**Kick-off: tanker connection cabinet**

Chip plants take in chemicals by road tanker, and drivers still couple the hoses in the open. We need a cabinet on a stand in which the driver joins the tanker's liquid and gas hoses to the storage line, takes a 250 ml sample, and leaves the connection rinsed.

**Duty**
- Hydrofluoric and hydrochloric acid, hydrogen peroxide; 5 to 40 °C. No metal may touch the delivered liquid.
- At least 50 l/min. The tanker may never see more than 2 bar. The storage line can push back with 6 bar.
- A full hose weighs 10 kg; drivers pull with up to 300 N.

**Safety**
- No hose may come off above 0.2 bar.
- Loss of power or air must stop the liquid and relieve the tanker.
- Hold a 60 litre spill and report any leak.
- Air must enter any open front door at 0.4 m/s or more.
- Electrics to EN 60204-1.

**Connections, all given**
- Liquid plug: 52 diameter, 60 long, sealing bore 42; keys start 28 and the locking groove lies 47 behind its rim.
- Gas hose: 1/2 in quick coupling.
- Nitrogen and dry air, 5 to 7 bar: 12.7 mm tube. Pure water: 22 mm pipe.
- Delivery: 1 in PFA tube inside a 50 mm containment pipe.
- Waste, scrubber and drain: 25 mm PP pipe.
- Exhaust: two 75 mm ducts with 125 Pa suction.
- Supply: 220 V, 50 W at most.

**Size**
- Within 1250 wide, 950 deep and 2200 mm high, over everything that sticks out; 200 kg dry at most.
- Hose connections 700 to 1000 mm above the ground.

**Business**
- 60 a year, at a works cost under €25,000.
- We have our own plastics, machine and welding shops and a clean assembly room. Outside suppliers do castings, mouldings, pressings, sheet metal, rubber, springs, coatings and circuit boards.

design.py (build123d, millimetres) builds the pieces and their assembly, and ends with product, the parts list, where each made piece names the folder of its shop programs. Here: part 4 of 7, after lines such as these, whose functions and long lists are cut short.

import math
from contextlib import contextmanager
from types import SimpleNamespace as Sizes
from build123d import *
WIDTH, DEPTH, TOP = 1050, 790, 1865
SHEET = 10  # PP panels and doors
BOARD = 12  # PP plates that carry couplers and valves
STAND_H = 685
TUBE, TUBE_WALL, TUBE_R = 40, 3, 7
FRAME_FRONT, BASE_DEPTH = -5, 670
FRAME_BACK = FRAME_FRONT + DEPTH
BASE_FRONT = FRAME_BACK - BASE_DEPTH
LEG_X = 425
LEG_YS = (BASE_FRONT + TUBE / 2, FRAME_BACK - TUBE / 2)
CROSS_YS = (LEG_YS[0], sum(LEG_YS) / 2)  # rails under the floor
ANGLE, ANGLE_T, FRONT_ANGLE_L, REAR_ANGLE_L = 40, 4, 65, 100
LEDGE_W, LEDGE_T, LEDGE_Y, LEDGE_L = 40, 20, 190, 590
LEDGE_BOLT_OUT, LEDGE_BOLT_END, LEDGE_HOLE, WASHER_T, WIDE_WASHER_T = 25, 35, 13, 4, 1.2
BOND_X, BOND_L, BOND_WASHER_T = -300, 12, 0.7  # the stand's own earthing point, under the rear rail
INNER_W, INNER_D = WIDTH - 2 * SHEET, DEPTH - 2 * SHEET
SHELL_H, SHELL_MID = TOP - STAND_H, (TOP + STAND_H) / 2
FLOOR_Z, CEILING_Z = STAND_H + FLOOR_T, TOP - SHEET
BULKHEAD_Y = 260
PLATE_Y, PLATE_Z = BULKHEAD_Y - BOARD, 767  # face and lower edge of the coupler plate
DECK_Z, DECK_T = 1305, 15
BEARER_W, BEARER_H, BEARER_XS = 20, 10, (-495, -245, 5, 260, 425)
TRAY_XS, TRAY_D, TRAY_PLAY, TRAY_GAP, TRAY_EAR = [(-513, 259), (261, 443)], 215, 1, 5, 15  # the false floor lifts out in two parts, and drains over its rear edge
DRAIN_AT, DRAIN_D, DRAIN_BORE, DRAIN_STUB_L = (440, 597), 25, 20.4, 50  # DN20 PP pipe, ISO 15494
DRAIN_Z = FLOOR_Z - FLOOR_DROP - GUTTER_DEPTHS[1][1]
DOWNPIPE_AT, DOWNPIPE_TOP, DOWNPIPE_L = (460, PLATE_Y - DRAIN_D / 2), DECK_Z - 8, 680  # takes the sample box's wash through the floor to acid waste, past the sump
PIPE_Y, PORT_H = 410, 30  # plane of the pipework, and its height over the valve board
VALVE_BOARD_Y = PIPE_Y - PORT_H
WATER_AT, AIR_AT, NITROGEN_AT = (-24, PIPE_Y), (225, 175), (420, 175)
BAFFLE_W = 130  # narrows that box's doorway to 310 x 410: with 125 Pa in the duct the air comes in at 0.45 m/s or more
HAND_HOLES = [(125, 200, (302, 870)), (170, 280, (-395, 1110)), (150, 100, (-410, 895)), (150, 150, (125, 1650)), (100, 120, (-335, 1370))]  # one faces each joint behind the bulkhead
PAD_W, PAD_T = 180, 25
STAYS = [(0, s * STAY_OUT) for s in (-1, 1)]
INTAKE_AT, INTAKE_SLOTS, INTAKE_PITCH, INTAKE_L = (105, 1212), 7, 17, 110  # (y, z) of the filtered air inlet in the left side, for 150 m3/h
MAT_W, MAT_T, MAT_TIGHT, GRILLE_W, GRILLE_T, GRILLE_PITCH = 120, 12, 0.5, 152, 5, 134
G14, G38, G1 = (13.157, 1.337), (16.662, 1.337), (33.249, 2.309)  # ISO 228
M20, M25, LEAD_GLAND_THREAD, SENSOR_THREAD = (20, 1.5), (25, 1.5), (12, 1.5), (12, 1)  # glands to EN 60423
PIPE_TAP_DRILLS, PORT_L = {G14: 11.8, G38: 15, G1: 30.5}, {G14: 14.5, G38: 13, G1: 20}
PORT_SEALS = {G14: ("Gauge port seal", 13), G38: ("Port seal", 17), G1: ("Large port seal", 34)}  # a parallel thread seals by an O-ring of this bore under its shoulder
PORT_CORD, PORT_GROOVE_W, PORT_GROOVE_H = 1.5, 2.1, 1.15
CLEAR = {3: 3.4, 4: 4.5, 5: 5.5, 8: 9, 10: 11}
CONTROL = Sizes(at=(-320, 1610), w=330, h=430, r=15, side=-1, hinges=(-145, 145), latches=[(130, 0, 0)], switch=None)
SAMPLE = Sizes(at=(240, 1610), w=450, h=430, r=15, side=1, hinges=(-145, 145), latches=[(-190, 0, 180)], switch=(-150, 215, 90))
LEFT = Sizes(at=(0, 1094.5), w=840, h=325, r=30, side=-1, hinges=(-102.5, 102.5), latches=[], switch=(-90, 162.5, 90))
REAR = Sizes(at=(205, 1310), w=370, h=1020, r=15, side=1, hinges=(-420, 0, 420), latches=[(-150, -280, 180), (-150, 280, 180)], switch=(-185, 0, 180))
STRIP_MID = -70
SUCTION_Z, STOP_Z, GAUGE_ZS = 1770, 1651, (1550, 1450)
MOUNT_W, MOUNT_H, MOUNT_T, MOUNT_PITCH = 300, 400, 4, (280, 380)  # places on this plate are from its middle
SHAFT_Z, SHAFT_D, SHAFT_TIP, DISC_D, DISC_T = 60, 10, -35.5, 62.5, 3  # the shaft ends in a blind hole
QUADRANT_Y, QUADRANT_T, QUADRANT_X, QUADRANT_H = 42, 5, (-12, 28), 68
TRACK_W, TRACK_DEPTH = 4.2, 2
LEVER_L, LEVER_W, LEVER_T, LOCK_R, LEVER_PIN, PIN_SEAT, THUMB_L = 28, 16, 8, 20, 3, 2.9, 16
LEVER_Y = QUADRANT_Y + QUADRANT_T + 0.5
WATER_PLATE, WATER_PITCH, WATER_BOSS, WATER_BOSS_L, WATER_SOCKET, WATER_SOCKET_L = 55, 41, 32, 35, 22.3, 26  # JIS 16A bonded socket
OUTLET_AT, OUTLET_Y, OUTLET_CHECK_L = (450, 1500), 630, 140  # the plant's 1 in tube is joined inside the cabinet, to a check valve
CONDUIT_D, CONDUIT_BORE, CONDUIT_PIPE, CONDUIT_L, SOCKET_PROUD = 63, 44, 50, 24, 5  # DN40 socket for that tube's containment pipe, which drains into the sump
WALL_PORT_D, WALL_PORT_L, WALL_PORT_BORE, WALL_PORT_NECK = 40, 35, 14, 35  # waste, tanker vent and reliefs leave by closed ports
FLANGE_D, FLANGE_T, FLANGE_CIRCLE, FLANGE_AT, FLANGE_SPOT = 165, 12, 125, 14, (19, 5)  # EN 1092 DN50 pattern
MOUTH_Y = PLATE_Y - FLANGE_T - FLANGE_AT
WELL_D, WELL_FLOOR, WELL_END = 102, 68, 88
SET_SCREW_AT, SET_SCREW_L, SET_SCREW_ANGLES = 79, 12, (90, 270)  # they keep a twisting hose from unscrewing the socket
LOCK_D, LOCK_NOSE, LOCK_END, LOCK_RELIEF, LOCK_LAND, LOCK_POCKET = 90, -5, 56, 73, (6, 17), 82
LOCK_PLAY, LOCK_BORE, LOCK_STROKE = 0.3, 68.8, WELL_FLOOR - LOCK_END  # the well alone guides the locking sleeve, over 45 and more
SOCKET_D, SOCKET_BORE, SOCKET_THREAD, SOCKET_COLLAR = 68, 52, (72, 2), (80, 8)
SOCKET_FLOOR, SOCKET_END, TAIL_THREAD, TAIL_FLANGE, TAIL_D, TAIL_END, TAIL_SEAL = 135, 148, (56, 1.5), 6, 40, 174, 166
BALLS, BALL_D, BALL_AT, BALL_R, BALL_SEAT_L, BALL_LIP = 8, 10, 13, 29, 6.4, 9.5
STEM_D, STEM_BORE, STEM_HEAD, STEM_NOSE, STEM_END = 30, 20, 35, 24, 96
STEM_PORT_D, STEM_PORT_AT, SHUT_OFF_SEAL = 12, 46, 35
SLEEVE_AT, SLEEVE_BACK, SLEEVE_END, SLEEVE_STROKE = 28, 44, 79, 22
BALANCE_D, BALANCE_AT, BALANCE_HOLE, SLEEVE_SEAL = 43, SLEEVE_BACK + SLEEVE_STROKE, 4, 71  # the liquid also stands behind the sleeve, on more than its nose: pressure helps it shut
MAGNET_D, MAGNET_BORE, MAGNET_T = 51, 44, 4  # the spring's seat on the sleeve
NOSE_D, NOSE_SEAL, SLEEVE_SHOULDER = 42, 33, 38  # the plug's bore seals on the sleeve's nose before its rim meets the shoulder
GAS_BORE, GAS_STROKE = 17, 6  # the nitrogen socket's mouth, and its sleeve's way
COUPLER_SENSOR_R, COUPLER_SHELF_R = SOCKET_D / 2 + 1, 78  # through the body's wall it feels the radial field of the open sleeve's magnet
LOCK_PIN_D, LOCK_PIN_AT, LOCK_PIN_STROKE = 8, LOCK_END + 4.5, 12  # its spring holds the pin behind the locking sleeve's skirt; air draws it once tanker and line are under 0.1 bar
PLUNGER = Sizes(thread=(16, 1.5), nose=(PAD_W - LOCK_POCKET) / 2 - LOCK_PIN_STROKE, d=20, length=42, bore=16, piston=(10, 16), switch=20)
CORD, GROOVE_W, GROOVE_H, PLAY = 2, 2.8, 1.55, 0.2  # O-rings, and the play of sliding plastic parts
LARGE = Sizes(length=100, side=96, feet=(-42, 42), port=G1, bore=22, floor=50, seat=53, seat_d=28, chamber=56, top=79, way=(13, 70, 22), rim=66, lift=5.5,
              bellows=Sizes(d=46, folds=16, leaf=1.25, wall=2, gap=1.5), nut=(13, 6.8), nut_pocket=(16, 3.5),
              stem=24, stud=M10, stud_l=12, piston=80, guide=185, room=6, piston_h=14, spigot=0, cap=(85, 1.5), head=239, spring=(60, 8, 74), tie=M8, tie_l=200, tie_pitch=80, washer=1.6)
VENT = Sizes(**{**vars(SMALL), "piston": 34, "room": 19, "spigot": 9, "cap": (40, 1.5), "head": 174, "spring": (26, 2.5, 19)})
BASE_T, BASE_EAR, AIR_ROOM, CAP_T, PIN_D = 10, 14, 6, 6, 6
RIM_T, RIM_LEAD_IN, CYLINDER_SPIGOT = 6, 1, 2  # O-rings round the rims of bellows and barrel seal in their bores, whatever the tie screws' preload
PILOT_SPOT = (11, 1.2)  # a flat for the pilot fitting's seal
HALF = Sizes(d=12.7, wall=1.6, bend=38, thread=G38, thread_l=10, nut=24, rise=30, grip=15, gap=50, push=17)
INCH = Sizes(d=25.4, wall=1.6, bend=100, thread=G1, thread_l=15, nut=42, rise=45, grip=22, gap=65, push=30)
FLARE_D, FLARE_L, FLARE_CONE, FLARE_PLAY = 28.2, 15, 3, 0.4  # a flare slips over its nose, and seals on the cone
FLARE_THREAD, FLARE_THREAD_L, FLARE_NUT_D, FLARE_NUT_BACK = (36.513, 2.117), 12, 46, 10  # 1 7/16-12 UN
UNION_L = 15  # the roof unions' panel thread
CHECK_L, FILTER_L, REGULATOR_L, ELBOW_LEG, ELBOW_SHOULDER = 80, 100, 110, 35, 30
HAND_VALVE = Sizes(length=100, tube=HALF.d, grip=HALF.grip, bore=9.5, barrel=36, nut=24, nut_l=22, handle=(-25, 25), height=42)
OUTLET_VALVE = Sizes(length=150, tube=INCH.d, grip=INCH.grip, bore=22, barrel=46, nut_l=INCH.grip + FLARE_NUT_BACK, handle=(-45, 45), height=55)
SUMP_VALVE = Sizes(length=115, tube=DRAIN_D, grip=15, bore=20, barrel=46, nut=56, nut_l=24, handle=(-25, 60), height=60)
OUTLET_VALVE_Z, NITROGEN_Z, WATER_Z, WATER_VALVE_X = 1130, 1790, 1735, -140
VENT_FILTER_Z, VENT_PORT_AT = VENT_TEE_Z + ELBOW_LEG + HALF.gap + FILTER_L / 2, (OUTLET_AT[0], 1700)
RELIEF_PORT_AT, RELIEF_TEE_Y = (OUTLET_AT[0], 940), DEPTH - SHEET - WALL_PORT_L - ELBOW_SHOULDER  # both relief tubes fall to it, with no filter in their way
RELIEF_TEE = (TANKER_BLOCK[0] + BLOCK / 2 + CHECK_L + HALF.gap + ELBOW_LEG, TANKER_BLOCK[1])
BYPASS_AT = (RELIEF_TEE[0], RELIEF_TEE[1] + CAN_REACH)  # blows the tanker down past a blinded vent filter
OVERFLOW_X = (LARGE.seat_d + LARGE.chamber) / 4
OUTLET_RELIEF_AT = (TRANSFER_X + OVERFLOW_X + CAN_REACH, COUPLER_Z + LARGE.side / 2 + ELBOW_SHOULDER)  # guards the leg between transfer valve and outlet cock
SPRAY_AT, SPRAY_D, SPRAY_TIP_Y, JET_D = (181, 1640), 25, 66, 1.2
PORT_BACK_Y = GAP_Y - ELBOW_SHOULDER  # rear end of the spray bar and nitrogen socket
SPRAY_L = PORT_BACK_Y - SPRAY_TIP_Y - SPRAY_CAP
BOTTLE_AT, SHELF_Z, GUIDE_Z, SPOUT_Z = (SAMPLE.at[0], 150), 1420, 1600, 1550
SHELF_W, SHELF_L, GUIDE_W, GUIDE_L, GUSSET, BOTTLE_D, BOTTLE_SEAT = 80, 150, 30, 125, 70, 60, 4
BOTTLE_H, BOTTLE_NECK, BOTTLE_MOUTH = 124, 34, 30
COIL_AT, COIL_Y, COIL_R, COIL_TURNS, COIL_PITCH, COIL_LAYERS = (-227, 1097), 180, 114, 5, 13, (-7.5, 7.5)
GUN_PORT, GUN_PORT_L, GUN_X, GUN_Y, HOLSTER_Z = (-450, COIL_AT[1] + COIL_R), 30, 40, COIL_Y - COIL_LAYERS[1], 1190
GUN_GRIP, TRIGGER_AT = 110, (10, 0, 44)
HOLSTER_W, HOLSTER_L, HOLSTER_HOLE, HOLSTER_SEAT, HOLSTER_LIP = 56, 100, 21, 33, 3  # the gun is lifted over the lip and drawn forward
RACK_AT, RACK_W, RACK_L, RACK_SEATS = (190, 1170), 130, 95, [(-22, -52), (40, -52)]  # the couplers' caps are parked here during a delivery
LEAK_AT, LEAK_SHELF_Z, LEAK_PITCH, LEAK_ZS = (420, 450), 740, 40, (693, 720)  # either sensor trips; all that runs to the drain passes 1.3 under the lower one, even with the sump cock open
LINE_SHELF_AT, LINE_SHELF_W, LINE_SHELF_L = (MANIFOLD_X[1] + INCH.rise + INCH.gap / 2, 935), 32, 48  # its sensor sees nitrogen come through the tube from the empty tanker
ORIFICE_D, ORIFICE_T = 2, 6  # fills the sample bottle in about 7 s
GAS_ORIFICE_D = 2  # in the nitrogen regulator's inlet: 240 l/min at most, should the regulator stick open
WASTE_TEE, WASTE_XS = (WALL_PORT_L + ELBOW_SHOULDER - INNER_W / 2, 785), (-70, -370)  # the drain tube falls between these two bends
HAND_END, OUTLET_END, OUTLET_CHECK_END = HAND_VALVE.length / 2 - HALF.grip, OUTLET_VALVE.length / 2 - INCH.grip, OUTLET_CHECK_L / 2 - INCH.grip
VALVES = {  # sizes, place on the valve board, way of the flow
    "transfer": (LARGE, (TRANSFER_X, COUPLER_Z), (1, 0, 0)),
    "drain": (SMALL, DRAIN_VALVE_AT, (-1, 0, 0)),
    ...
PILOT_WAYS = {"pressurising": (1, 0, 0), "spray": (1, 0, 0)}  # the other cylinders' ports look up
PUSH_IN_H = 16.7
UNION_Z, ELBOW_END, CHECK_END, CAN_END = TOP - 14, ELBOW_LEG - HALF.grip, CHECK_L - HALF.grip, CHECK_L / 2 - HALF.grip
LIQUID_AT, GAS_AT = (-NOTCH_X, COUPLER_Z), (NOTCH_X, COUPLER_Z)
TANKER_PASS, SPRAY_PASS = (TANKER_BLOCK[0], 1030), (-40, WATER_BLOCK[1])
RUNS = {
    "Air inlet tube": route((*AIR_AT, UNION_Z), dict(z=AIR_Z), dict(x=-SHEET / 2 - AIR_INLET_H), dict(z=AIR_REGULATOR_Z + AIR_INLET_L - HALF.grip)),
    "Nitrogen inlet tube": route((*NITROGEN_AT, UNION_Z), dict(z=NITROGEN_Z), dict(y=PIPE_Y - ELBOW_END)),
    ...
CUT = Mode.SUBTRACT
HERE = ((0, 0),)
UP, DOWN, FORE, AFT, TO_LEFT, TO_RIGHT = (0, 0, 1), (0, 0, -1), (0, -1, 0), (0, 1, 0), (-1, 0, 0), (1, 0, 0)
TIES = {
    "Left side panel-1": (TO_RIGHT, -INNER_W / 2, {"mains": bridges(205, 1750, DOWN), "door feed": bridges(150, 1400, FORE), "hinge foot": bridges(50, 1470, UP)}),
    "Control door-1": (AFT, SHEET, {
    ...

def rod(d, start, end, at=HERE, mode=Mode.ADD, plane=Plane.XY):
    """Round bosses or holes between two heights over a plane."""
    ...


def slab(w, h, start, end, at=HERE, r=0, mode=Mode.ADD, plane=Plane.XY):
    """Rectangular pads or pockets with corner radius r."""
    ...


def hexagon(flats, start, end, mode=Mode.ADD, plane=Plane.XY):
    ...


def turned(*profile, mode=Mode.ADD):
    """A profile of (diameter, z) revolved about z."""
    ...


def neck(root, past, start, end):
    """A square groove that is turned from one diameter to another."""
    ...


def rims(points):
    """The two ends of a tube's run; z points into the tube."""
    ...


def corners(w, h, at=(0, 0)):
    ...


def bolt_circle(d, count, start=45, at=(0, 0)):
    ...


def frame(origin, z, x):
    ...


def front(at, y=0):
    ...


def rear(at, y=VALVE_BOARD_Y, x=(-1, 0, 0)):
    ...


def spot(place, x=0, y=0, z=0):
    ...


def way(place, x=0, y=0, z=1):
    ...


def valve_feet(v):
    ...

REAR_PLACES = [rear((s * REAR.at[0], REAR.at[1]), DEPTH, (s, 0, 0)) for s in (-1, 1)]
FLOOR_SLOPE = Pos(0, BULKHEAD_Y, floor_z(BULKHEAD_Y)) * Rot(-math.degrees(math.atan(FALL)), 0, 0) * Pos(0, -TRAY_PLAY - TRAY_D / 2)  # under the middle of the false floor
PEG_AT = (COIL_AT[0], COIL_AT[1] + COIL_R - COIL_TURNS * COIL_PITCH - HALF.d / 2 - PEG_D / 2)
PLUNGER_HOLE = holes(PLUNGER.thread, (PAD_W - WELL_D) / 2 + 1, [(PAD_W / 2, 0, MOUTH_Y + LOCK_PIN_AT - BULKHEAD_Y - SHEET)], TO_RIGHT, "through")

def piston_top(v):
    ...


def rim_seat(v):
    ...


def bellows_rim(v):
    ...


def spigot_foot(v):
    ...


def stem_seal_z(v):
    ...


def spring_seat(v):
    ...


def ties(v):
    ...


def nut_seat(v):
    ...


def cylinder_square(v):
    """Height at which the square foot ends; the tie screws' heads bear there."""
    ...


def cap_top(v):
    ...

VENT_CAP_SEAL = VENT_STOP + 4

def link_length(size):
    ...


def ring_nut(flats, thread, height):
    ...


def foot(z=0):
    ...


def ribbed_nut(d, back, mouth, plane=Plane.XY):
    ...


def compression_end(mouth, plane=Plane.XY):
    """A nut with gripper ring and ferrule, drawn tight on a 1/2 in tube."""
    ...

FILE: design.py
def flare_nose(mouth, plane=Plane.XY):
    """The nose that enters a flare, and the thread for a nut that ends at mouth."""
    d, straight = INCH.d - FLARE_PLAY, FLARE_L + FLARE_CONE * FLARE_PLAY / (2 * INCH.wall)
    with BuildPart(mode=Mode.PRIVATE) as nose:
        turned((0, -FLARE_THREAD_L), (FLARE_THREAD[0], -FLARE_THREAD_L), (FLARE_THREAD[0], 0), (d, 0), (d, straight), (INCH.d - 2 * INCH.wall, FLARE_L + FLARE_CONE),
               (0, FLARE_L + FLARE_CONE))
    add(plane.offset(mouth - INCH.grip).location * nose.part)


def make_flare_nut():
    with BuildPart() as nut:  # its shoulder clamps the flare's cone on the nose
        ribbed_nut(FLARE_NUT_D, -FLARE_NUT_BACK, INCH.grip)
        rod(FLARE_THREAD[0], -FLARE_NUT_BACK, 2, mode=CUT)
        turned((0, 0), (FLARE_D, 0), (FLARE_D, FLARE_L), (INCH.d, FLARE_L + FLARE_CONE), (INCH.d, INCH.grip), (0, INCH.grip), mode=CUT)
    return nut.part


def port_groove(size, shoulder=0):
    neck(size[0], size[0] + 2 * PORT_GROOVE_W, shoulder, shoulder + PORT_GROOVE_H)


def port_stud(size, top, shoulder=0):
    """A pipe thread under its hexagon and O-ring groove."""
    rod(size.thread[0], shoulder - size.thread_l, top)
    hexagon(size.nut, shoulder, shoulder + size.rise / 4)
    port_groove(size.thread, shoulder)


def make_hose_fitting():
    with BuildPart() as fitting:  # its nut squeezes the soft hose onto a nipple
        port_stud(HALF, HALF.rise / 2)
        ribbed_nut(HALF.nut, HALF.rise / 3, HALF.rise)
        neck(HALF.d - 2 * HALF.wall, HALF.d, HALF.rise - HALF.grip, HALF.rise)
        rod(7, -HALF.thread_l, HALF.rise, mode=CUT)
    return fitting.part


def make_compression_fitting():
    with BuildPart() as fitting:
        port_stud(HALF, HALF.rise / 2)
        compression_end(HALF.rise)
        rod(HALF.d - 2 * HALF.wall, -HALF.thread_l, HALF.rise, mode=CUT)
    return fitting.part


def make_flare_fitting():
    with BuildPart() as fitting:
        port_stud(INCH, INCH.rise / 2)
        flare_nose(INCH.rise)
        rod(INCH.d - 2 * INCH.wall, -INCH.thread_l, INCH.rise, mode=CUT)
    return fitting.part


def elbow(*legs, male=False):
    """Compression ends along the normals of these planes. A male end lies along -z: it is screwed home first, and its union nut then clamps the body at any angle."""
    with BuildPart() as fitting:
        slab(22, 22, -11, 11, r=3)
        if male:
            port_stud(HALF, 0, -ELBOW_SHOULDER)
            ribbed_nut(HALF.nut + 2, 9 - ELBOW_SHOULDER, -12)
        for plane in legs:
            rod(18, 0, ELBOW_END, plane=plane)
            compression_end(ELBOW_LEG, plane)
        for plane in legs + (Plane.YX,) * male:
            rod(9.5, 0, ELBOW_SHOULDER + HALF.thread_l, mode=CUT, plane=plane)
        rod(10, -6, 6, mode=CUT)
    return fitting.part


def make_swivel_elbow():
    return elbow(Plane.YZ, male=True)


def make_swivel_tee():
    return elbow(Plane.YZ, Plane.XY, male=True)


def make_union_elbow():
    return elbow(Plane.YZ, Plane.YX)


def make_union_tee():
    return elbow(Plane.YZ, Plane.XY, Plane.YX)


def make_outlet_check_valve():
    with BuildPart() as can:
        rod(34, -OUTLET_CHECK_END, OUTLET_CHECK_END)
        rod(46, FLARE_THREAD_L - OUTLET_CHECK_END, OUTLET_CHECK_END - FLARE_THREAD_L)
        for plane in (Plane.XY, Plane.YX):
            flare_nose(OUTLET_CHECK_L / 2, plane)
        rod(INCH.d - 2 * INCH.wall, -OUTLET_CHECK_L / 2, OUTLET_CHECK_L / 2, mode=CUT)
    return can.part


def poppet_can():
    """A spring-loaded valve that screws into a port."""
    with BuildPart() as can:
        rod(32, 10, CHECK_L - 22)
        chamfer(can.edges().filter_by(GeomType.CIRCLE), 2)
        port_stud(HALF, CHECK_END)
        compression_end(CHECK_L)
        rod(9.5, -HALF.thread_l, CHECK_L, mode=CUT)
    return can.part


def make_check_valve():
    return poppet_can()


def make_tanker_relief_valve():
    return poppet_can()


def make_line_relief_valve():
    return poppet_can()


def in_line_can(d, length):
    with BuildPart() as can:
        rod(d, 22 - length / 2, length / 2 - 22)
        chamfer(can.edges().filter_by(GeomType.CIRCLE), 2)
        rod(18, HALF.grip - length / 2, length / 2 - HALF.grip)
        for plane in (Plane.XY, Plane.YX):
            compression_end(length / 2, plane)
        rod(9.5, -length / 2, length / 2, mode=CUT)
    return can.part


def make_bypass_valve():
    return in_line_can(32, CHECK_L)


def make_outlet_relief_valve():
    return in_line_can(32, CHECK_L)


def make_nitrogen_filter():
    return in_line_can(48, FILTER_L)


def make_nitrogen_regulator():
    with BuildPart() as body:
        foot(-PORT_H)
        turned((0, -PORT_H), (44, -PORT_H), (44, 22), (26, 40), (26, 58), (42, 58), (42, 78), (36, 82), (0, 82))
        rod(18, HALF.grip - REGULATOR_L / 2, REGULATOR_L / 2 - HALF.grip, plane=Plane.YZ)
        for plane in (Plane.YZ, Plane.ZY):
            compression_end(REGULATOR_L / 2, plane)
        for start, end in ((-REGULATOR_L / 2, -REGULATOR_L / 4), (ORIFICE_T - REGULATOR_L / 4, REGULATOR_L / 2)):
            rod(9.5, start, end, mode=CUT, plane=Plane.YZ)
        rod(GAS_ORIFICE_D, -REGULATOR_L / 4 - 1, REGULATOR_L / 4, mode=CUT, plane=Plane.YZ)  # restrictor in its inlet
    return body.part


def ball_valve_body(b):
    half = b.length / 2
    with BuildPart() as body:
        rod(b.barrel, b.nut_l + 6 - half, half - b.nut_l - 6, plane=Plane.YZ)
        for plane in (Plane.YZ, Plane.ZY):
            if b is OUTLET_VALVE:
                rod(b.tube + 8, 0, half - b.grip, plane=plane)
                flare_nose(half, plane)
            else:
                rod(b.tube + 8, 0, half, plane=plane)
                rod(b.nut, half - b.nut_l - 4, half - 4, plane=plane)
                rod(b.nut / 9, half - b.nut_l - 4, half - 4, bolt_circle(b.nut + 1, 10, 18), CUT, plane)
                rod(b.tube, half - b.grip, half, mode=CUT, plane=plane)
        rod(36 if b is SUMP_VALVE else 20, 0, b.height - 14)  # the sump cock's return spring lies round its stem
        if b is not SUMP_VALVE:
            foot(-PORT_H)
            slab(24, 20, -PORT_H, 0)
        Sphere(0.8 * b.bore + 0.05, mode=CUT)
        rod(b.bore, -half, half, mode=CUT, plane=Plane.YZ)
        rod(8.1, 0, b.height, mode=CUT)
    return body.part


def ball_valve_handle(b):
    with BuildPart() as rotor:  # ball, stem and handle
        Sphere(0.8 * b.bore)
        rod(8, 0, b.height - 10)
        rod(b.bore, -b.bore, b.bore, mode=CUT, plane=Plane.YZ)
        rod(22, b.height - 13.9, b.height - 1)
        slab(b.handle[1] - b.handle[0], 0.35 * b.barrel, b.height - 12, b.height, [(sum(b.handle) / 2, 0)], 5)
    return rotor.part


def make_hand_valve_body():
    return ball_valve_body(HAND_VALVE)


def make_hand_valve_handle():
    return ball_valve_handle(HAND_VALVE)


def make_outlet_valve_body():
    return ball_valve_body(OUTLET_VALVE)


def make_outlet_valve_handle():
    return ball_valve_handle(OUTLET_VALVE)


def make_sump_valve_body():
    return ball_valve_body(SUMP_VALVE)


def make_sump_valve_handle():
    return ball_valve_handle(SUMP_VALVE)


def screw_in_unit(thread, thread_l, flats, d, height, bore, through=True):
    rod(thread, -thread_l, 0)
    hexagon(flats, 0, min(8, height / 3))
    rod(d, 0, height)
    rod(bore, -thread_l, height if through else 4, mode=CUT)


def make_relief_valve():
    with BuildPart() as body:
        screw_in_unit(G38[0], HALF.thread_l, 27, 26, 70, 8, through=False)
        port_groove(G38)
        rod(8, 3, 14, [(0, 22)], CUT, Plane.YZ)
    return body.part


def make_vent_filter():
    return in_line_can(48, FILTER_L)


def make_pressure_transmitter():
    with BuildPart() as body:
        screw_in_unit(G14[0], 12, 22, 21, 38, 3.5, through=False)
        port_groove(G14)
        rod(12, 38, 52)
    return body.part


def make_gauge_plug():
    with BuildPart() as plug:
        rod(G14[0], -HALF.thread_l, 0)
        hexagon(19, 0, 8)
        port_groove(G14)
    return plug.part


def make_pilot_fitting():
    with BuildPart() as body:
        screw_in_unit(5, 4, 10, 9.8, PUSH_IN_H, 2.5)
        rod(4.2, 1.7, PUSH_IN_H, mode=CUT)
    return body.part


def make_gauge_fitting():
    with BuildPart() as body:
        screw_in_unit(G14[0], 8, 19, 11, PUSH_IN_H, 2.5)
        port_groove(G14)
        rod(4.2, 1.7, PUSH_IN_H, mode=CUT)
    return body.part


def make_roof_union():
    with BuildPart() as body:
        rod(M20[0], -UNION_L, 0)
        rod(18, -24, 30)
        hexagon(24, 0, 8)
        hexagon(22, 12, 27)
        rod(HALF.d + PLAY, 8, 30, mode=CUT)
        rod(HALF.d, -24, UNION_Z - TOP, mode=CUT)
        rod(10, -24, 30, mode=CUT)
    return body.part


def make_roof_lock_nut():
    return ring_nut(26, M20[0], 4)


def make_roof_union_nut():
    with BuildPart() as nut:
        hexagon(22, -32, -UNION_L)
        rod(18, -24, -UNION_L, mode=CUT)
        rod(HALF.d, -32, -UNION_L, mode=CUT)
    return nut.part


def make_nitrogen_socket():
    back = PLATE_Y - PORT_BACK_Y
    with BuildPart() as body:
        rod(24, back, 0)
        hexagon(32, 0, 8)
        rod(27, 8, 44)
        rod(30, 44, 46)
        rod(GAS_BORE, 16, 46, mode=CUT)
        rod(10, back, 46, mode=CUT)
        rod(G38[0], back, back + PORT_L[G38], mode=CUT)
    return body.part


def make_nitrogen_sleeve():
    with BuildPart() as sleeve:
        turned((27.1, 14), (34, 14), (34, 22), (32, 24), (32, 34), (34, 36), (34, 44), (27.1, 44))
    return sleeve.part


def make_dust_plug():
    with BuildPart() as plug:
        turned((0, -14), (24, -14), (28, -12), (28, 0), (GAS_BORE - PLAY, 0), (GAS_BORE - PLAY, 23), (GAS_BORE - 3, 26), (0, 26))
        neck(GAS_BORE - 3, GAS_BORE, 9, 14)
    return plug.part


def make_nitrogen_socket_nut():
    return ring_nut(32, 24, 7)


def make_tube_clip():
    with BuildPart() as clip:  # the tube runs along y
        slab(HALF.d + 6, 14, 0, PORT_H + 0.3 * HALF.d, r=2)
        rod(HALF.d, -7, 7, [(PORT_H, 0)], CUT, Plane.ZX)
        rod(9.5, 10, PORT_H, mode=CUT)
        rod(CLEAR[5], 0, 10, mode=CUT)
    return clip.part

def make_rinse_hose():
    rear_z, front_z = COIL_LAYERS
    crests = [s * (COIL_R - k * COIL_PITCH) for k in range(COIL_TURNS) for s in (1, -1)]
    turns = [*(Vector(0, y, rear_z) for y in crests), Vector(0, COIL_R - COIL_TURNS * COIL_PITCH), *(Vector(0, y, front_z) for y in reversed(crests))]
    port_x = GUN_PORT[0] - COIL_AT[0]
    with BuildPart() as hose:  # from the port it winds inward, crosses to the front layer and winds out to the gun
        with BuildLine() as path:
            tail = FilletPolyline((port_x, COIL_R, COIL_Y - PLATE_Y + HALF.rise - HALF.grip), (port_x, COIL_R, rear_z), turns[0], radius=30)
            for a, b in zip(turns, turns[1:]):
                TangentArc(a, b, tangent=TO_RIGHT if a.Y > 0 else TO_LEFT)
            Line(turns[-1], (GUN_X - COIL_AT[0] - GUN_GRIP + HALF.grip, COIL_R, front_z))
        with BuildSketch(Plane(tail @ 0)):
            Circle(HALF.d / 2)
            Circle(HALF.d / 2 - HALF.wall, mode=CUT)
        sweep(path=path.wire())
    return hose.part


def make_spray_gun():
    grip, (x, _, z) = [(0, GUN_PORT[1] - HOLSTER_Z)], TRIGGER_AT
    with BuildPart() as gun:  # hangs nozzle down
        turned((0, -50), (10, -50), (20, -35), (20, 0), (32, 0), (32, 35), (28, 38), (0, 38))
        rod(24, -GUN_GRIP, 0, grip, plane=Plane.YZ)
        slab(8, 3, 30, z + 4, [(x, -7.7), (x, 7.7)])
        rod(3, -7, 7, [(z, x)], plane=Plane.ZX)
        rod(HALF.d, -GUN_GRIP, HALF.grip - GUN_GRIP, grip, CUT, Plane.YZ)
        rod(8, -GUN_GRIP, 4, grip, CUT, Plane.YZ)
        rod(3, -50, grip[0][1], mode=CUT)
    return gun.part


def make_spray_gun_trigger():
    x, _, z = TRIGGER_AT
    with BuildPart() as lever:
        slab(100, 12, z - 3, z + 3, [(x - 45, 0)], 3)
        rod(3.1, -6, 6, [(z, x)], CUT, Plane.ZX)
    return lever.part


def make_sample_bottle():
    with BuildPart() as bottle:
        turned((0, 0), (BOTTLE_D - 4, 0), (BOTTLE_D, 2), (BOTTLE_D, 92), (BOTTLE_NECK, 108), (BOTTLE_NECK, BOTTLE_H), (BOTTLE_MOUTH, BOTTLE_H), (BOTTLE_MOUTH, 107),
               (BOTTLE_D - 3, 91), (BOTTLE_D - 3, 2), (0, 2))
    return bottle.part


# Fitting: each copy is entered once, in the order of assembly, with its place, body and joins

AT, BODIES, JOINS, JOINTS, STOPS, SPRINGS, DRIVES, STEPS = {}, {"cabinet": []}, [], [], [], [], [], [[]]
FLIP = Rot(180, 0, 0)
SEATS = []  # where a tube's end sits, and the fitting that grips it
LINKS = {}  # the link tubes' two ends
GLANDS, PILOTS, MOUNTS = {}, {}, {}  # glands, push-in fittings and tie mounts, by their duty


def copy(piece, place, body=None, **joins):
    """Enters a copy and gives its name; a join is its kind and the other copies, as weld=[...]."""
    AT.setdefault(piece, []).append(place)
    name = f"{piece}-{len(AT[piece])}"
    if body:
        BODIES.setdefault(body, []).append(name)
    for kind, others in joins.items():
        JOINS.extend([name, other, kind] for other in ([others] if isinstance(others, str) else others))
    return name


def way_out(points, source, travel, aisle):
    """From a place inside the shell: off the seat, across to the nearest doorway, and out. aisle: the y at which it crosses the valve room."""
    stations = [sum(map(Vector, points), Vector()) / len(points)]
    stations.append(stations[0] + Vector(source) * travel)
    x, y, z = stations[1]
    if len(STEPS) > 1 or not (abs(x) < WIDTH / 2 and 0 < y < DEPTH and STAND_H < z < TOP):
        return {"from": source, "travel": travel}
    if y < BULKHEAD_Y:
        doorways, outside = [(90, (-LEFT.w / 4, LEFT.at[1]) if z < DECK_Z else CONTROL.at if x < 0 else SAMPLE.at)], -150
    else:
        hole = min((at for *_, at in HAND_HOLES), key=lambda at: math.dist(at, (x, z)))
        doorways, outside = [(320, hole)] * (y < VALVE_BOARD_Y) + [(max(y, aisle), (math.copysign(REAR.at[0], x), REAR.at[1]))], DEPTH + 100
    for depth, doorway in doorways:
        stations += [Vector(x, depth, z), Vector(doorway[0], depth, doorway[1])]
        x, z = doorway
    stations.append(Vector(x, outside, z))
    return {"path": [[round(v, 1) for v in b - a] for a, b in zip(stations, stations[1:]) if (b - a).length > 0.1]}


def place_of(name):
    piece, _, number = name.rpartition("-")
    return AT[piece][int(number) - 1]


def step(names, source=None, travel=0, at=None, aisle=690, **more):
    moves = way_out([at] if at else [spot(place_of(name)) for name in names], source, travel, aisle) if source else {}
    STEPS[-1].append({"put": list(names), **moves, **more})
    return names


def put(piece, place, source=None, travel=0, body=None, **joins):
    return step([copy(piece, place, body, **joins)], source, travel)[0]


def put_all(piece, places, travel, body=None, **joins):
    """Like copies that all come in along their own z, as screws do."""
    return step([copy(piece, place, body, **joins) for place in places], way(places[0]), travel)


@contextmanager
def group(name, source=None, travel=0, at=(0, 0, 0), aisle=620, **more):
    """What is built on the bench first; at: its middle, if it goes inside the shell."""
    STEPS.append([])
    yield
    steps = STEPS.pop()
    STEPS[-1].append({"group": name, "steps": steps})
    step(["@" + name], source, travel, at, aisle, **more)


def joint(name, kind, at, axis, span, on="cabinet", **more):
    JOINTS.append({"name": name, "type": kind, "on": on, "moves": name, "at": at, "axis": axis, "range": [0, span], **more})


def stop(name, at, *between):
    STOPS.append({"joint": name, "at": at, "between": list(between)})


def fit_frame(side_piece, y0, z):
    """A mitred frame; gives its front and rear rail, and its side rails."""
    sides = step([copy(side_piece, Pos(s * (WIDTH - TUBE) / 2, (y0 + FRAME_BACK) / 2, z) * Rot(0, 0, 90 * s)) for s in (-1, 1)])
    return [put("Long rail", Pos(0, y0 + TUBE / 2, z), FORE, 60, weld=sides), put("Long rail", Pos(0, LEG_YS[1], z) * Rot(0, 0, 180), AFT, 60, weld=sides)], sides


def fit_stand():
    """MAG welded in a jig."""
    ends, sides = fit_frame("Base side rail", BASE_FRONT, TUBE / 2)
    for i, j, turn in ((0, 0, 0), (1, 0, 90), (1, 1, 180), (0, 1, 270)):
        corner = Pos((2 * i - 1) * (WIDTH / 2 - TUBE), (BASE_FRONT + TUBE, FRAME_BACK - TUBE)[j], 0)
        put("Anchor plate", corner * Rot(0, 0, turn), UP, 50, weld=[sides[i], ends[j]])
    legs = [[put("Stand post", Pos(s * LEG_X, y, STAND_H / 2) * Rot(0, 90, 0), UP, 30, weld=rail) for s in (-1, 1)] for y, rail in zip(LEG_YS, ends)]
    with group("top frame", UP, 50):
        ends, sides = fit_frame("Top side rail", FRAME_FRONT, STAND_H - TUBE / 2)
        cross = [put("Cross rail", Pos(0, y, STAND_H - TUBE / 2), UP, 50, weld=sides) for y in CROSS_YS]
        for s, rail in zip((-1, 1), sides):
            for piece, y in (("Front angle", LEDGE_Y + LEDGE_BOLT_END), ("Rear angle", LEDGE_Y + LEDGE_L - REAR_ANGLE_L / 2)):
                put(piece, Pos(s * WIDTH / 2, y, STAND_H) * Rot(0, 0, 90 - 90 * s) * FLIP, [s, 0, 0], 30, weld=rail)
    JOINS.extend([post, rail, "weld"] for pair, rail in zip(legs, (cross[0], ends[1])) for post in pair)
    place = Pos(BOND_X, LEG_YS[1], STAND_H - TUBE) * FLIP
    put("Bonding boss", place, DOWN, 30, weld=ends[1])
    screw_down(place, HERE, BOND_L, "Bonding washer")
    screw_down(place, HERE, BOND_L + BOND_WASHER_T, "Bonding bolt")


def fit_stop_frame(kind, place, panel):
    put(f"{kind} stop frame", place * Pos(0, 0, -SHEET), way(place, z=-1), 30, weld=panel)


def fit_tie_mounts(panel, source=None, travel=450, body=None):
    """They come in through the open front or back, unless the panel lies on the bench."""
    out, face, rows = TIES[panel]
    for name, row in rows.items():
        a, b = row.at
        first = frame((face, a, b) if out[0] else (a, face, b) if out[1] else (a, b, face), Vector(row.along).cross(Vector(out)), row.along)
        MOUNTS[name] = [copy(row.piece, first * Pos(k * row.pitch, 0), body, weld=panel) for k in range(row.count)]
        for mount in MOUNTS[name]:
            x, y, z = spot(place_of(mount))
            hand_hole = [[0, 20, 0], [HAND_HOLES[1][2][0] - x, 0, HAND_HOLES[1][2][1] - z]] * (BULKHEAD_Y < y < VALVE_BOARD_Y)
            step([mount], path=[*hand_hole, list(Vector(source or (FORE if y <= BULKHEAD_Y else AFT)) * travel)])


def fit_shell():
    """Hot-air welded with PP rod, then bolted to the stand from below."""
    with group("shell", UP, 100):
        floor = put("Floor", Pos(0, 0, FLOOR_Z))
        put("Drain stub", Pos(*DRAIN_AT, DRAIN_Z - DRAIN_STUB_L), DOWN, 30, weld=floor)
        wall = put("Bulkhead", front((0, 0), BULKHEAD_Y), UP, 30, weld=floor)
        plate = put("Coupler plate", front((0, 0), PLATE_Y), FORE, 30, weld=wall)
        pad = put("Coupler pad", rear(LIQUID_AT, BULKHEAD_Y + SHEET), AFT, 30, weld=wall)
        put_all("Board stay", [place_of(pad) * Pos(*at) for at in STAYS], 40, weld=pad)
        put("Line sensor shelf", frame(spot(place_of(pad), COUPLER_SHELF_R, 0, PAD_T), TO_LEFT, DOWN), AFT, 30, weld=pad)
        put("Gun port", rear(GUN_PORT, PLATE_Y), AFT, 40, weld=[wall, plate])
        bar = put("Spray bar", front(SPRAY_AT, PORT_BACK_Y), FORE, 40, weld=wall)
        put("Spray bar cap", front(SPRAY_AT, PORT_BACK_Y - SPRAY_L), FORE, 20, weld=bar)
        put("Hose peg", front(PEG_AT, PLATE_Y), FORE, 30, weld=plate)
        put("Holster", Pos(GUN_X, PLATE_Y, HOLSTER_Z + HOLSTER_LIP), FORE, 30, weld=plate)
        put("Cap rack", Pos(RACK_AT[0], PLATE_Y, RACK_AT[1]), FORE, 30, weld=plate)
        put_all("Batten", [front((CONTROL.at[0] + s * MOUNT_PITCH[0] / 2, CONTROL.at[1]), BULKHEAD_Y) for s in (-1, 1)], 30, weld=wall)
        tray = put("Bottle shelf", Pos(BOTTLE_AT[0], BULKHEAD_Y, SHELF_Z), FORE, 30, weld=wall)
        put("Shelf gusset", frame((BOTTLE_AT[0], BULKHEAD_Y, SHELF_Z - SHEET), TO_LEFT, FORE), FORE, 160, weld=[wall, tray])
        put("Spout guide", Pos(BOTTLE_AT[0], BULKHEAD_Y, GUIDE_Z), FORE, 30, weld=wall)
        sides = [put(f"{side} side panel", frame((s * INNER_W / 2, 0, 0), TO_RIGHT, AFT), [s, 0, 0], 30, weld=[floor, wall]) for side, s in (("Left", -1), ("Right", 1))]
        put("Intake frame", frame((MAT_T - INNER_W / 2, *INTAKE_AT), TO_RIGHT, AFT), FORE, 200, weld=sides[0])
        put("Wall port", frame((-INNER_W / 2, PIPE_Y, WASTE_TEE[1]), TO_RIGHT, UP), TO_RIGHT, 60, weld=sides[0])
        step([copy("Bearer", FLOOR_SLOPE * Pos(x, 0, BEARER_H / 2) * Rot(0, 0, 90), weld=floor) for x in BEARER_XS], path=[[0, 0, 10], [0, -270, 0]])
        deck = put("Deck", Pos(0, 0, DECK_Z), FORE, 270, weld=[*sides, wall])
        put("Downpipe", Pos(*DOWNPIPE_AT, DOWNPIPE_TOP - DOWNPIPE_L), UP, DOWNPIPE_L + DECK_T, weld=[deck, plate, floor])
        divider = put("Divider", frame((SHEET / 2, 0, 0), TO_RIGHT, AFT), FORE, 270, weld=[deck, wall])
        board = put("Valve board", front((0, 0), VALVE_BOARD_Y - BOARD), UP, SHELL_H, weld=[floor, *sides])
        screw_down(rear(LIQUID_AT), STAYS, 0, "Ledge washer")
        screw_down(rear(LIQUID_AT), STAYS, WASHER_T, "Stay bolt")
        for piece, (x, z) in (("Sensor shelf", (LEAK_AT[0], LEAK_SHELF_Z)), ("Line sensor shelf", LINE_SHELF_AT)):
            put(piece, Pos(x, VALVE_BOARD_Y, z) * Rot(0, 0, 180), AFT, 420, weld=board)
        roof = put("Roof", Pos(0, 0, TOP), UP, 30, weld=[*sides, wall, board, divider])
        for wall_name in (wall, sides[0], deck, divider, board, roof):
            fit_tie_mounts(wall_name)
        with group("front wall", FORE, 60):
            panel = put("Front panel", front((0, 0)), weld=[floor, *sides, roof, deck, divider])
            for kind, door in (("Control", CONTROL), ("Sample", SAMPLE), ("Chamber", LEFT)):
                fit_stop_frame(kind, front(door.at), panel)
            put("Sample baffle", front(SAMPLE.at, 2 * SHEET) * Pos((SAMPLE.w - BAFFLE_W) / 2, 0), AFT, 30, weld="Sample stop frame-1")
            put("Gauge ring", front((STRIP_MID, SUCTION_Z)), FORE, 20, weld=panel)
            put("Stop cup", front((STRIP_MID, STOP_Z)), FORE, 50, weld=panel)
        with group("back wall", AFT, 60):
            panel = put("Back panel", front((0, 0), DEPTH - SHEET), weld=[floor, *sides, roof])
            for place in REAR_PLACES:
                fit_stop_frame("Rear", place, panel)
            fit_tie_mounts(panel, FORE, 30)
            put_all("Wall port", [front(at, DEPTH - SHEET) for at in (VENT_PORT_AT, RELIEF_PORT_AT)], 60, weld=panel)
            put("Containment socket", rear(OUTLET_AT, DEPTH + SOCKET_PROUD - CONDUIT_L), AFT, 50, weld=panel)
        for s, side in zip((-1, 1), sides):
            put("Ledge", Pos(s * WIDTH / 2, LEDGE_Y + LEDGE_L / 2, STAND_H) * Rot(0, 0, 90 - 90 * s), [s, 0, 0], 30, weld=side)
    bolts = [Pos(x, y, STAND_H - ANGLE_T) * FLIP for x, y in corners(WIDTH + 2 * LEDGE_BOLT_OUT, LEDGE_L - 2 * LEDGE_BOLT_END, (0, LEDGE_Y + LEDGE_L / 2))]
    put_all("Ledge washer", bolts, 50)
    put_all("Ledge bolt", [p * Pos(0, 0, WASHER_T) for p in bolts], 70)


def fit_false_floor():
    """It lies loose on the bearers, and comes out through the clear doors."""
    for piece, (left, right) in zip(("False floor", "Short false floor"), TRAY_XS):
        bearers = [f"Bearer-{k + 1}" for k, x in enumerate(BEARER_XS) if left - BEARER_W / 2 < x < right + BEARER_W / 2]
        middle = (left + right) / 2
        step([copy(piece, FLOOR_SLOPE * Pos(middle, 0, BEARER_H), rests=bearers)], path=[[0, 0, 15], [-middle, -18, 0], [0, 0, 235], [0, -300, 0]])


def fit_intake():
    """The mat is changed through the left clear door."""
    place, path = place_of("Intake frame-1"), [[25, 0, 0], [0, 0, LEFT.at[1] - INTAKE_AT[1]], [95, 0, 0], [0, -300, 0]]
    step([copy("Filter mat", place, press="Intake frame-1")], path=path)
    step([copy("Intake grille", place * Pos(0, 0, GRILLE_T))], path=path)
    step([copy("Thumb screw", place * Pos(*at, GRILLE_T)) for at in corners(GRILLE_PITCH, GRILLE_PITCH)], path=path)


def fit_damper(name, x, y):
    axle = rear((x, TOP + SHAFT_Z), y, UP)
    with group(name + " unit", UP, 30):
        body = put("Damper body", Pos(x, y, TOP), weld="Roof-1")
        quadrant = put("Damper quadrant", front((x, TOP), y + QUADRANT_Y), AFT, 20, weld=body)
        shaft = put("Damper shaft", axle, AFT, 110, name)
        step([copy("Damper disc", axle * Rot(90, 0, 0), name, weld=shaft)], way(axle, 1, 0, 0), 70)
        lever = put("Damper lever", axle * Pos(0, 0, LEVER_Y), AFT, 20, name)
        put_all("Lever pin", [axle * Pos(0, LEVER_W / 2, LEVER_Y + LEVER_T / 2) * Rot(90, 0, 0)], 25, name, press=[shaft, lever])
        screw = put("Damper screw", axle * Pos(LOCK_R, 0, QUADRANT_Y + QUADRANT_T - TRACK_DEPTH + THUMB_L), AFT, 20, name)
    joint(name, "hinge", spot(axle), AFT, 90, holds_by=[screw, quadrant])


def fit_ball_valve(name, piece, place, source, travel, turn=0, **joins):
    pair = step([copy(f"{piece} body", place, **joins), copy(f"{piece} handle", place * Rot(0, 0, turn), name)], source, travel)
    joint(name, "hinge", spot(place), way(place), 90, holds_by=pair)
    return pair[0]


def screw_in(piece, place, size=G38, travel=20, shoulder=0):
    """A fitting in its port, on its O-ring."""
    put(PORT_SEALS[size][0], place * Pos(0, 0, shoulder + PORT_GROOVE_H / 2), way(place), travel)
    return put(piece, place, way(place), travel)


def fit_fitting(place, size=HALF):
    name = screw_in("Compression fitting" if size is HALF else "Flare fitting", place, size.thread, size.thread_l + 3)
    SEATS.append((spot(place, z=size.rise - size.grip), name))
    return name


def fit_poppet_can(piece, place):
    SEATS.append((spot(place, z=CHECK_END), screw_in(piece, place, travel=HALF.thread_l + 3)))


def fit_swivel(piece, mouth):
    """An elbow or tee in its port; its side leg looks along x."""
    place = mouth * Pos(0, 0, ELBOW_SHOULDER)
    name = screw_in(piece, place, shoulder=-ELBOW_SHOULDER)
    SEATS.append((spot(place, ELBOW_END), name))
    if piece == "Swivel tee":
        SEATS.append((spot(place, z=ELBOW_END), name))


def port(place, angle, out):
    """A port in the side of a block on the valve board."""
    return place * Rot(0, 0, angle) * Pos(out, 0, PORT_H) * Rot(0, 90, 0)


def seat_ends(name, place, reach):
    SEATS.extend((spot(place, z=s * reach), name) for s in (-1, 1))


def screw_down(place, feet, z=BASE_T, piece="Mounting screw", travel=65):
    put_all(piece, [place * Pos(x, y, z) for x, y in feet], travel)


def air_drive(name, cylinder, piston, bore, stem, speed):
    area = math.pi * (bore**2 - stem**2) / 4  # pilot air of 5 bar, 7 at most
    DRIVES.append({"joint": name, "by": [cylinder, piston], "rated": round(0.5 * area), "peak": round(0.7 * area), "speed": speed, "brake": False})


def fit_valve(duty):
    v, at, flow = VALVES[duty]
    kind, name, place = "Transfer" if v is LARGE else "Valve", duty + " valve", rear(at, x=flow)
    actuator, head, size = "Vent" if v is VENT else kind, rear(at, x=PILOT_WAYS.get(duty, UP)), INCH if v is LARGE else HALF
    pushed, seated = (v.guide + v.room, v.guide) if v is VENT else (piston_top(v), spring_seat(v))  # the spring's two ends
    stem_l = v.head - v.seat
    with group(name + " unit", *link(at, v.length / 2 + size.rise - size.grip, size), spot(place, z=cap_top(v) / 2), aisle=635):
        piston = put(f"{actuator} piston", place, body=name)
        put(f"{actuator} piston seal", place * Pos(0, 0, piston_top(v) - v.piston_h / 2), FORE, stem_l, name)
        put(f"{kind} stem seal", place * Pos(0, 0, stem_seal_z(v)), FORE, stem_l, name)
        if v is VENT:
            spring = put("Vent spring", place * Pos(0, 0, seated), FORE, stem_l)
        cylinder = put(f"{actuator} cylinder", head, FORE, stem_l)
        bellows = put(f"{kind} bellows", place, FORE, stem_l, name)
        put(f"{kind} rim seal", place * Pos(0, 0, bellows_rim(v) + RIM_T / 2), FORE, stem_l)
        put(f"{kind} barrel", place, FORE, stem_l)
        put(f"{kind} rim seal", place * Pos(0, 0, rim_seat(v) + RIM_T / 2), FORE, 30)
        body = put(f"{kind} body", place, FORE, 30)
        put(f"{kind} base", place, FORE, 10)
        put_all(f"{kind} tie nut", [place * Pos(x, y, nut_seat(v)) * Rot(0, 0, 90) * FLIP for x, y in ties(v)], 15)
        if v.washer:
            screw_down(place, ties(v), cylinder_square(v), "Tie washer")
        screw_down(place, ties(v), cylinder_square(v) + v.washer, f"{kind} tie screw", v.tie_l + 5)
        if v is VENT:
            with group("sealed vent cap", AFT, 40):
                cap = put("Vent cap", place)
                put("Vent cap seal", place * Pos(0, 0, VENT_CAP_SEAL), FORE, 10)
            fit_swivel("Swivel tee", frame(spot(port(place, 0, v.length / 2)), flow, TO_RIGHT))
        else:
            spring = put(f"{kind} spring", place * Pos(0, 0, pushed), AFT, 90)
            cap = put(f"{kind} cap", place, AFT, 90)
            fit_fitting(port(place, 0, v.length / 2), size)
        fit_fitting(port(place, 180, v.length / 2), size)
        if v is LARGE:
            fit_swivel("Swivel elbow", frame(spot(port(place, 90, v.side / 2)), DOWN, TO_LEFT))
            fit_swivel("Swivel elbow", frame(spot(place, OVERFLOW_X, -v.side / 2, PORT_H), UP, TO_RIGHT))
    screw_down(place, valve_feet(v))
    pilot = head * Pos(0, 0, cap_top(v)) if v is VENT else head * Pos(v.side / 2 - PILOT_SPOT[1], 0, v.guide + AIR_ROOM / 2) * Rot(0, 90, 0)
    PILOTS[duty] = put("Pilot fitting", pilot, way(pilot), 8)
    joint(name, "slide", spot(place, z=v.top), AFT, v.lift)
    stop(name, 0, bellows, body)
    stop(name, v.lift, piston, cap)
    SPRINGS.append({"copy": bellows, "from": [name, spot(place, z=v.seat)], "to": ["cabinet", spot(place, z=spigot_foot(v))]})
    SPRINGS.append({"copy": spring, "from": [name, spot(place, z=pushed)], "to": ["cabinet", spot(place, z=seated)]})
    air_drive(name, cylinder, piston, v.piston, 0 if v is VENT else v.stem, 12 if v is LARGE else 15)


def fit_hose_lock():
    """Plunger and sensor stay on the pad when the coupler is drawn out."""
    place = frame(spot(place_of("Coupler pad-1"), *PLUNGER_HOLE.mouths[0]), TO_LEFT, AFT)
    case, pin = step([copy("Lock plunger", place), copy("Lock pin", place, "lock pin")], TO_LEFT, 55)
    put("Lock switch", place * Pos(0, 0, PLUNGER.switch), TO_LEFT, 30, clamp=case)
    PILOTS["release"] = put("Pilot fitting", place * Pos(0, 0, PLUNGER.length), TO_LEFT, 10)
    joint("lock pin", "slide", spot(place), TO_LEFT, LOCK_PIN_STROKE)
    for end in (0, LOCK_PIN_STROKE):
        stop("lock pin", end, pin, case)
    air_drive("lock pin", case, pin, PLUNGER.bore, LOCK_PIN_D, 60)
    place = place_of("Line sensor shelf-1") * Pos(0, -PORT_H)
    step([copy("Magnetic sensor", place * Pos(0, 0, COUPLER_SENSOR_R - COUPLER_SHELF_R))], TO_LEFT, 50, spot(place))
    put("Sensor nut", place * FLIP, TO_LEFT, 35)


def fit_couplers():
    place = rear(LIQUID_AT, MOUTH_Y)
    with group("liquid coupler", FORE, 180):
        body = put("Socket body", place)
        with group("coupler valve", AFT, 135):
            tail = put("Socket tail", place)
            spring = put("Socket spring", place * Pos(0, 0, SLEEVE_END + MAGNET_T), FORE, 90)
            put("Sleeve magnet", place * Pos(0, 0, SLEEVE_END), FORE, 30, "valve sleeve")
            put("Sleeve seal", place * Pos(0, 0, SLEEVE_SEAL), FORE, 15)
            sleeve = put("Valve sleeve", place, FORE, 30, "valve sleeve")
            put("Plug seal", place * Pos(0, 0, NOSE_SEAL), FORE, 15, "valve sleeve")
            with group("stem", FORE, 80):
                stem = put("Socket stem", place)
                put("Shut-off seal", place * Pos(0, 0, SHUT_OFF_SEAL), AFT, STEM_END - SHUT_OFF_SEAL + 5)
        flange = put("Coupler flange", place, FORE, 95)
        for angle in SET_SCREW_ANGLES:
            put_all("Set screw", [place * Rot(0, 0, angle) * Pos(SOCKET_THREAD[0] / 2 + SET_SCREW_L, 0, SET_SCREW_AT) * Rot(0, 90, 0)], 20)
        for k in range(BALLS):
            put_all("Locking ball", [place * Rot(0, 0, 360 * k / BALLS) * Pos(BALL_R, 0, BALL_AT) * Rot(0, 90, 0)], 10)
        lock_spring = put("Lock spring", place * Pos(0, 0, LOCK_LAND[1]), FORE, 75)
        lock = put("Locking sleeve", place, FORE, 65, "locking sleeve")
        ring = put("Stop ring", place * Pos(0, 0, LOCK_LAND[0]), FORE, 10, snap=body)
        put("Tail seal", place * Pos(0, 0, TAIL_SEAL), AFT, 15)
    put_all("Flange screw", [front(at, PLATE_Y - FLANGE_T + FLANGE_SPOT[1]) for at in bolt_circle(FLANGE_CIRCLE, 4, at=LIQUID_AT)], 70)
    joint("locking sleeve", "slide", spot(place), AFT, LOCK_STROKE, after={"lock pin": LOCK_PIN_STROKE})
    stop("locking sleeve", 0, lock, ring)
    stop("locking sleeve", LOCK_STROKE, lock, flange)
    joint("valve sleeve", "slide", spot(place, z=SLEEVE_AT), AFT, SLEEVE_STROKE)
    stop("valve sleeve", 0, sleeve, stem)
    stop("valve sleeve", SLEEVE_STROKE, sleeve, tail)
    SPRINGS.append({"copy": lock_spring, "from": ["locking sleeve", spot(place, z=LOCK_LAND[1])], "to": ["cabinet", spot(place, z=WELL_FLOOR)]})
    SPRINGS.append({"copy": spring, "from": ["valve sleeve", spot(place, z=SLEEVE_END + MAGNET_T)], "to": ["cabinet", spot(place, z=SOCKET_FLOOR)]})

    fit_button("nitrogen sleeve", "Nitrogen socket", "Nitrogen sleeve", front(GAS_AT, PLATE_Y), GAS_STROKE)
    put("Nitrogen socket nut", front(GAS_AT, BULKHEAD_Y + SHEET), AFT, 25)
    for piece, at in zip(("Socket cap", "Dust plug"), RACK_SEATS):
        put(piece, place_of("Cap rack-1") * Pos(*at) * FLIP, UP, 30, rests="Cap rack-1")
    for at, (x, z) in ((GAS_AT, TANKER_PASS), (SPRAY_AT, SPRAY_PASS)):
        fit_swivel("Swivel elbow", rear(at, PORT_BACK_Y, (x - at[0], 0, z - at[1])))


def gripping(*ends):
    return [name for end in ends for at, name in SEATS if math.dist(at, end) < 0.1]


def fit_tube(piece):
    """A long 1/2 in tube is sprung into place."""
    start, *_, end = RUNS[piece]
    step([copy(piece, Pos(*start), crimp=gripping(start, end))], path=[[0, DEPTH - PIPE_Y, 0]])


def fit_flared(piece, place, points, **more):
    """Both nuts go on before the ends are flared; then the first end is pushed onto its nose."""
    ends = [rim.location for rim in rims(points)]
    with group(piece.lower() + " with nuts", way(ends[0]), INCH.push, sum(map(Vector, points), Vector()) / len(points), **more):
        put(piece, place)
        for rim in ends:
            put("Flare nut", rim, way(rim, z=-1), INCH.push)


def link(at, reach, size=HALF):
    """Puts a link tube into the fitting that faces a unit, if one does; gives the way and travel by which that unit goes on."""
    length = link_length(size)
    for seat, _ in SEATS:
        out = Vector(at[0], PIPE_Y, at[1]) - Vector(seat)
        if abs(out.length - reach - length) < 0.01:
            place = Location(Plane(seat, z_dir=out))
            slid = way(place), size.push
            ends = seat, spot(place, z=length)
            if size is HALF:
                LINKS[put("Link tube", place, *slid)] = ends
            else:
                fit_flared("Transfer link tube", place, ends)
            return slid
    return AFT, 100


def fit_inlets():
    leaves = {"Air inlet tube": dict(path=[[80, 0, 0], [0, 0, -80], [0, -300, 0]]),
              "Nitrogen inlet tube": dict(path=[[0, -131, 0], [SAMPLE.at[0] - NITROGEN_AT[0], 0, 0], [0, -300, 0]], turn={"at": list(RUNS["Nitrogen inlet tube"][1]), "axis": FORE, "angle": 90})}
    for (piece, how), at in zip(leaves.items(), (AIR_AT, NITROGEN_AT)):
        with group(piece.lower(), **how):
            tube = put(piece, Pos(*RUNS[piece][0]))
            put("Roof union nut", Pos(*at, TOP), UP, 25)
        put("Roof lock nut", Pos(*at, CEILING_Z), FORE, 40)
        put("Roof union", Pos(*at, TOP), UP, 40, crimp=tube)
    place = rear((NITROGEN_AT[0], NITROGEN_Z), PIPE_Y)
    SEATS.append((spot(place, ELBOW_END), put("Union elbow", place, AFT, 60, crimp=tube)))
    put("Water plate", Pos(*WATER_AT, TOP), UP, 50)
    put_all("Water plate screw", [Pos(x, y, TOP + SHEET) for x, y in corners(WATER_PITCH, WATER_PITCH, WATER_AT)], 30)
    fit_fitting(Pos(*WATER_AT, TOP - WATER_BOSS_L) * FLIP)
    fit_swivel("Swivel tee", place_of("Wall port-1") * Pos(0, 0, WALL_PORT_L))
    fit_fitting(place_of("Wall port-2") * Pos(0, 0, WALL_PORT_L))
    fit_swivel("Swivel tee", place_of("Wall port-3") * Pos(0, 0, WALL_PORT_L) * Rot(0, 0, 90))
    fit_fitting(rear(GUN_PORT, PLATE_Y + GUN_PORT_L))


def fit_in_line(piece, at, length, axis=UP):
    place, reach = frame((at[0], PIPE_Y, at[1]), axis, AFT), length / 2 - HALF.grip
    seat_ends(put(piece, place, *link(at, reach)), place, reach)


def fit_reliefs():
    place = frame((RELIEF_TEE[0], PIPE_Y, RELIEF_TEE[1]), UP, TO_LEFT)
    tee = put("Union tee", place, *link(RELIEF_TEE, ELBOW_END))
    SEATS.append((spot(place, ELBOW_END), tee))
    seat_ends(tee, place, ELBOW_END)
    fit_in_line("Bypass valve", BYPASS_AT, CHECK_L)
    fit_in_line("Outlet relief valve", OUTLET_RELIEF_AT, CHECK_L, TO_RIGHT)
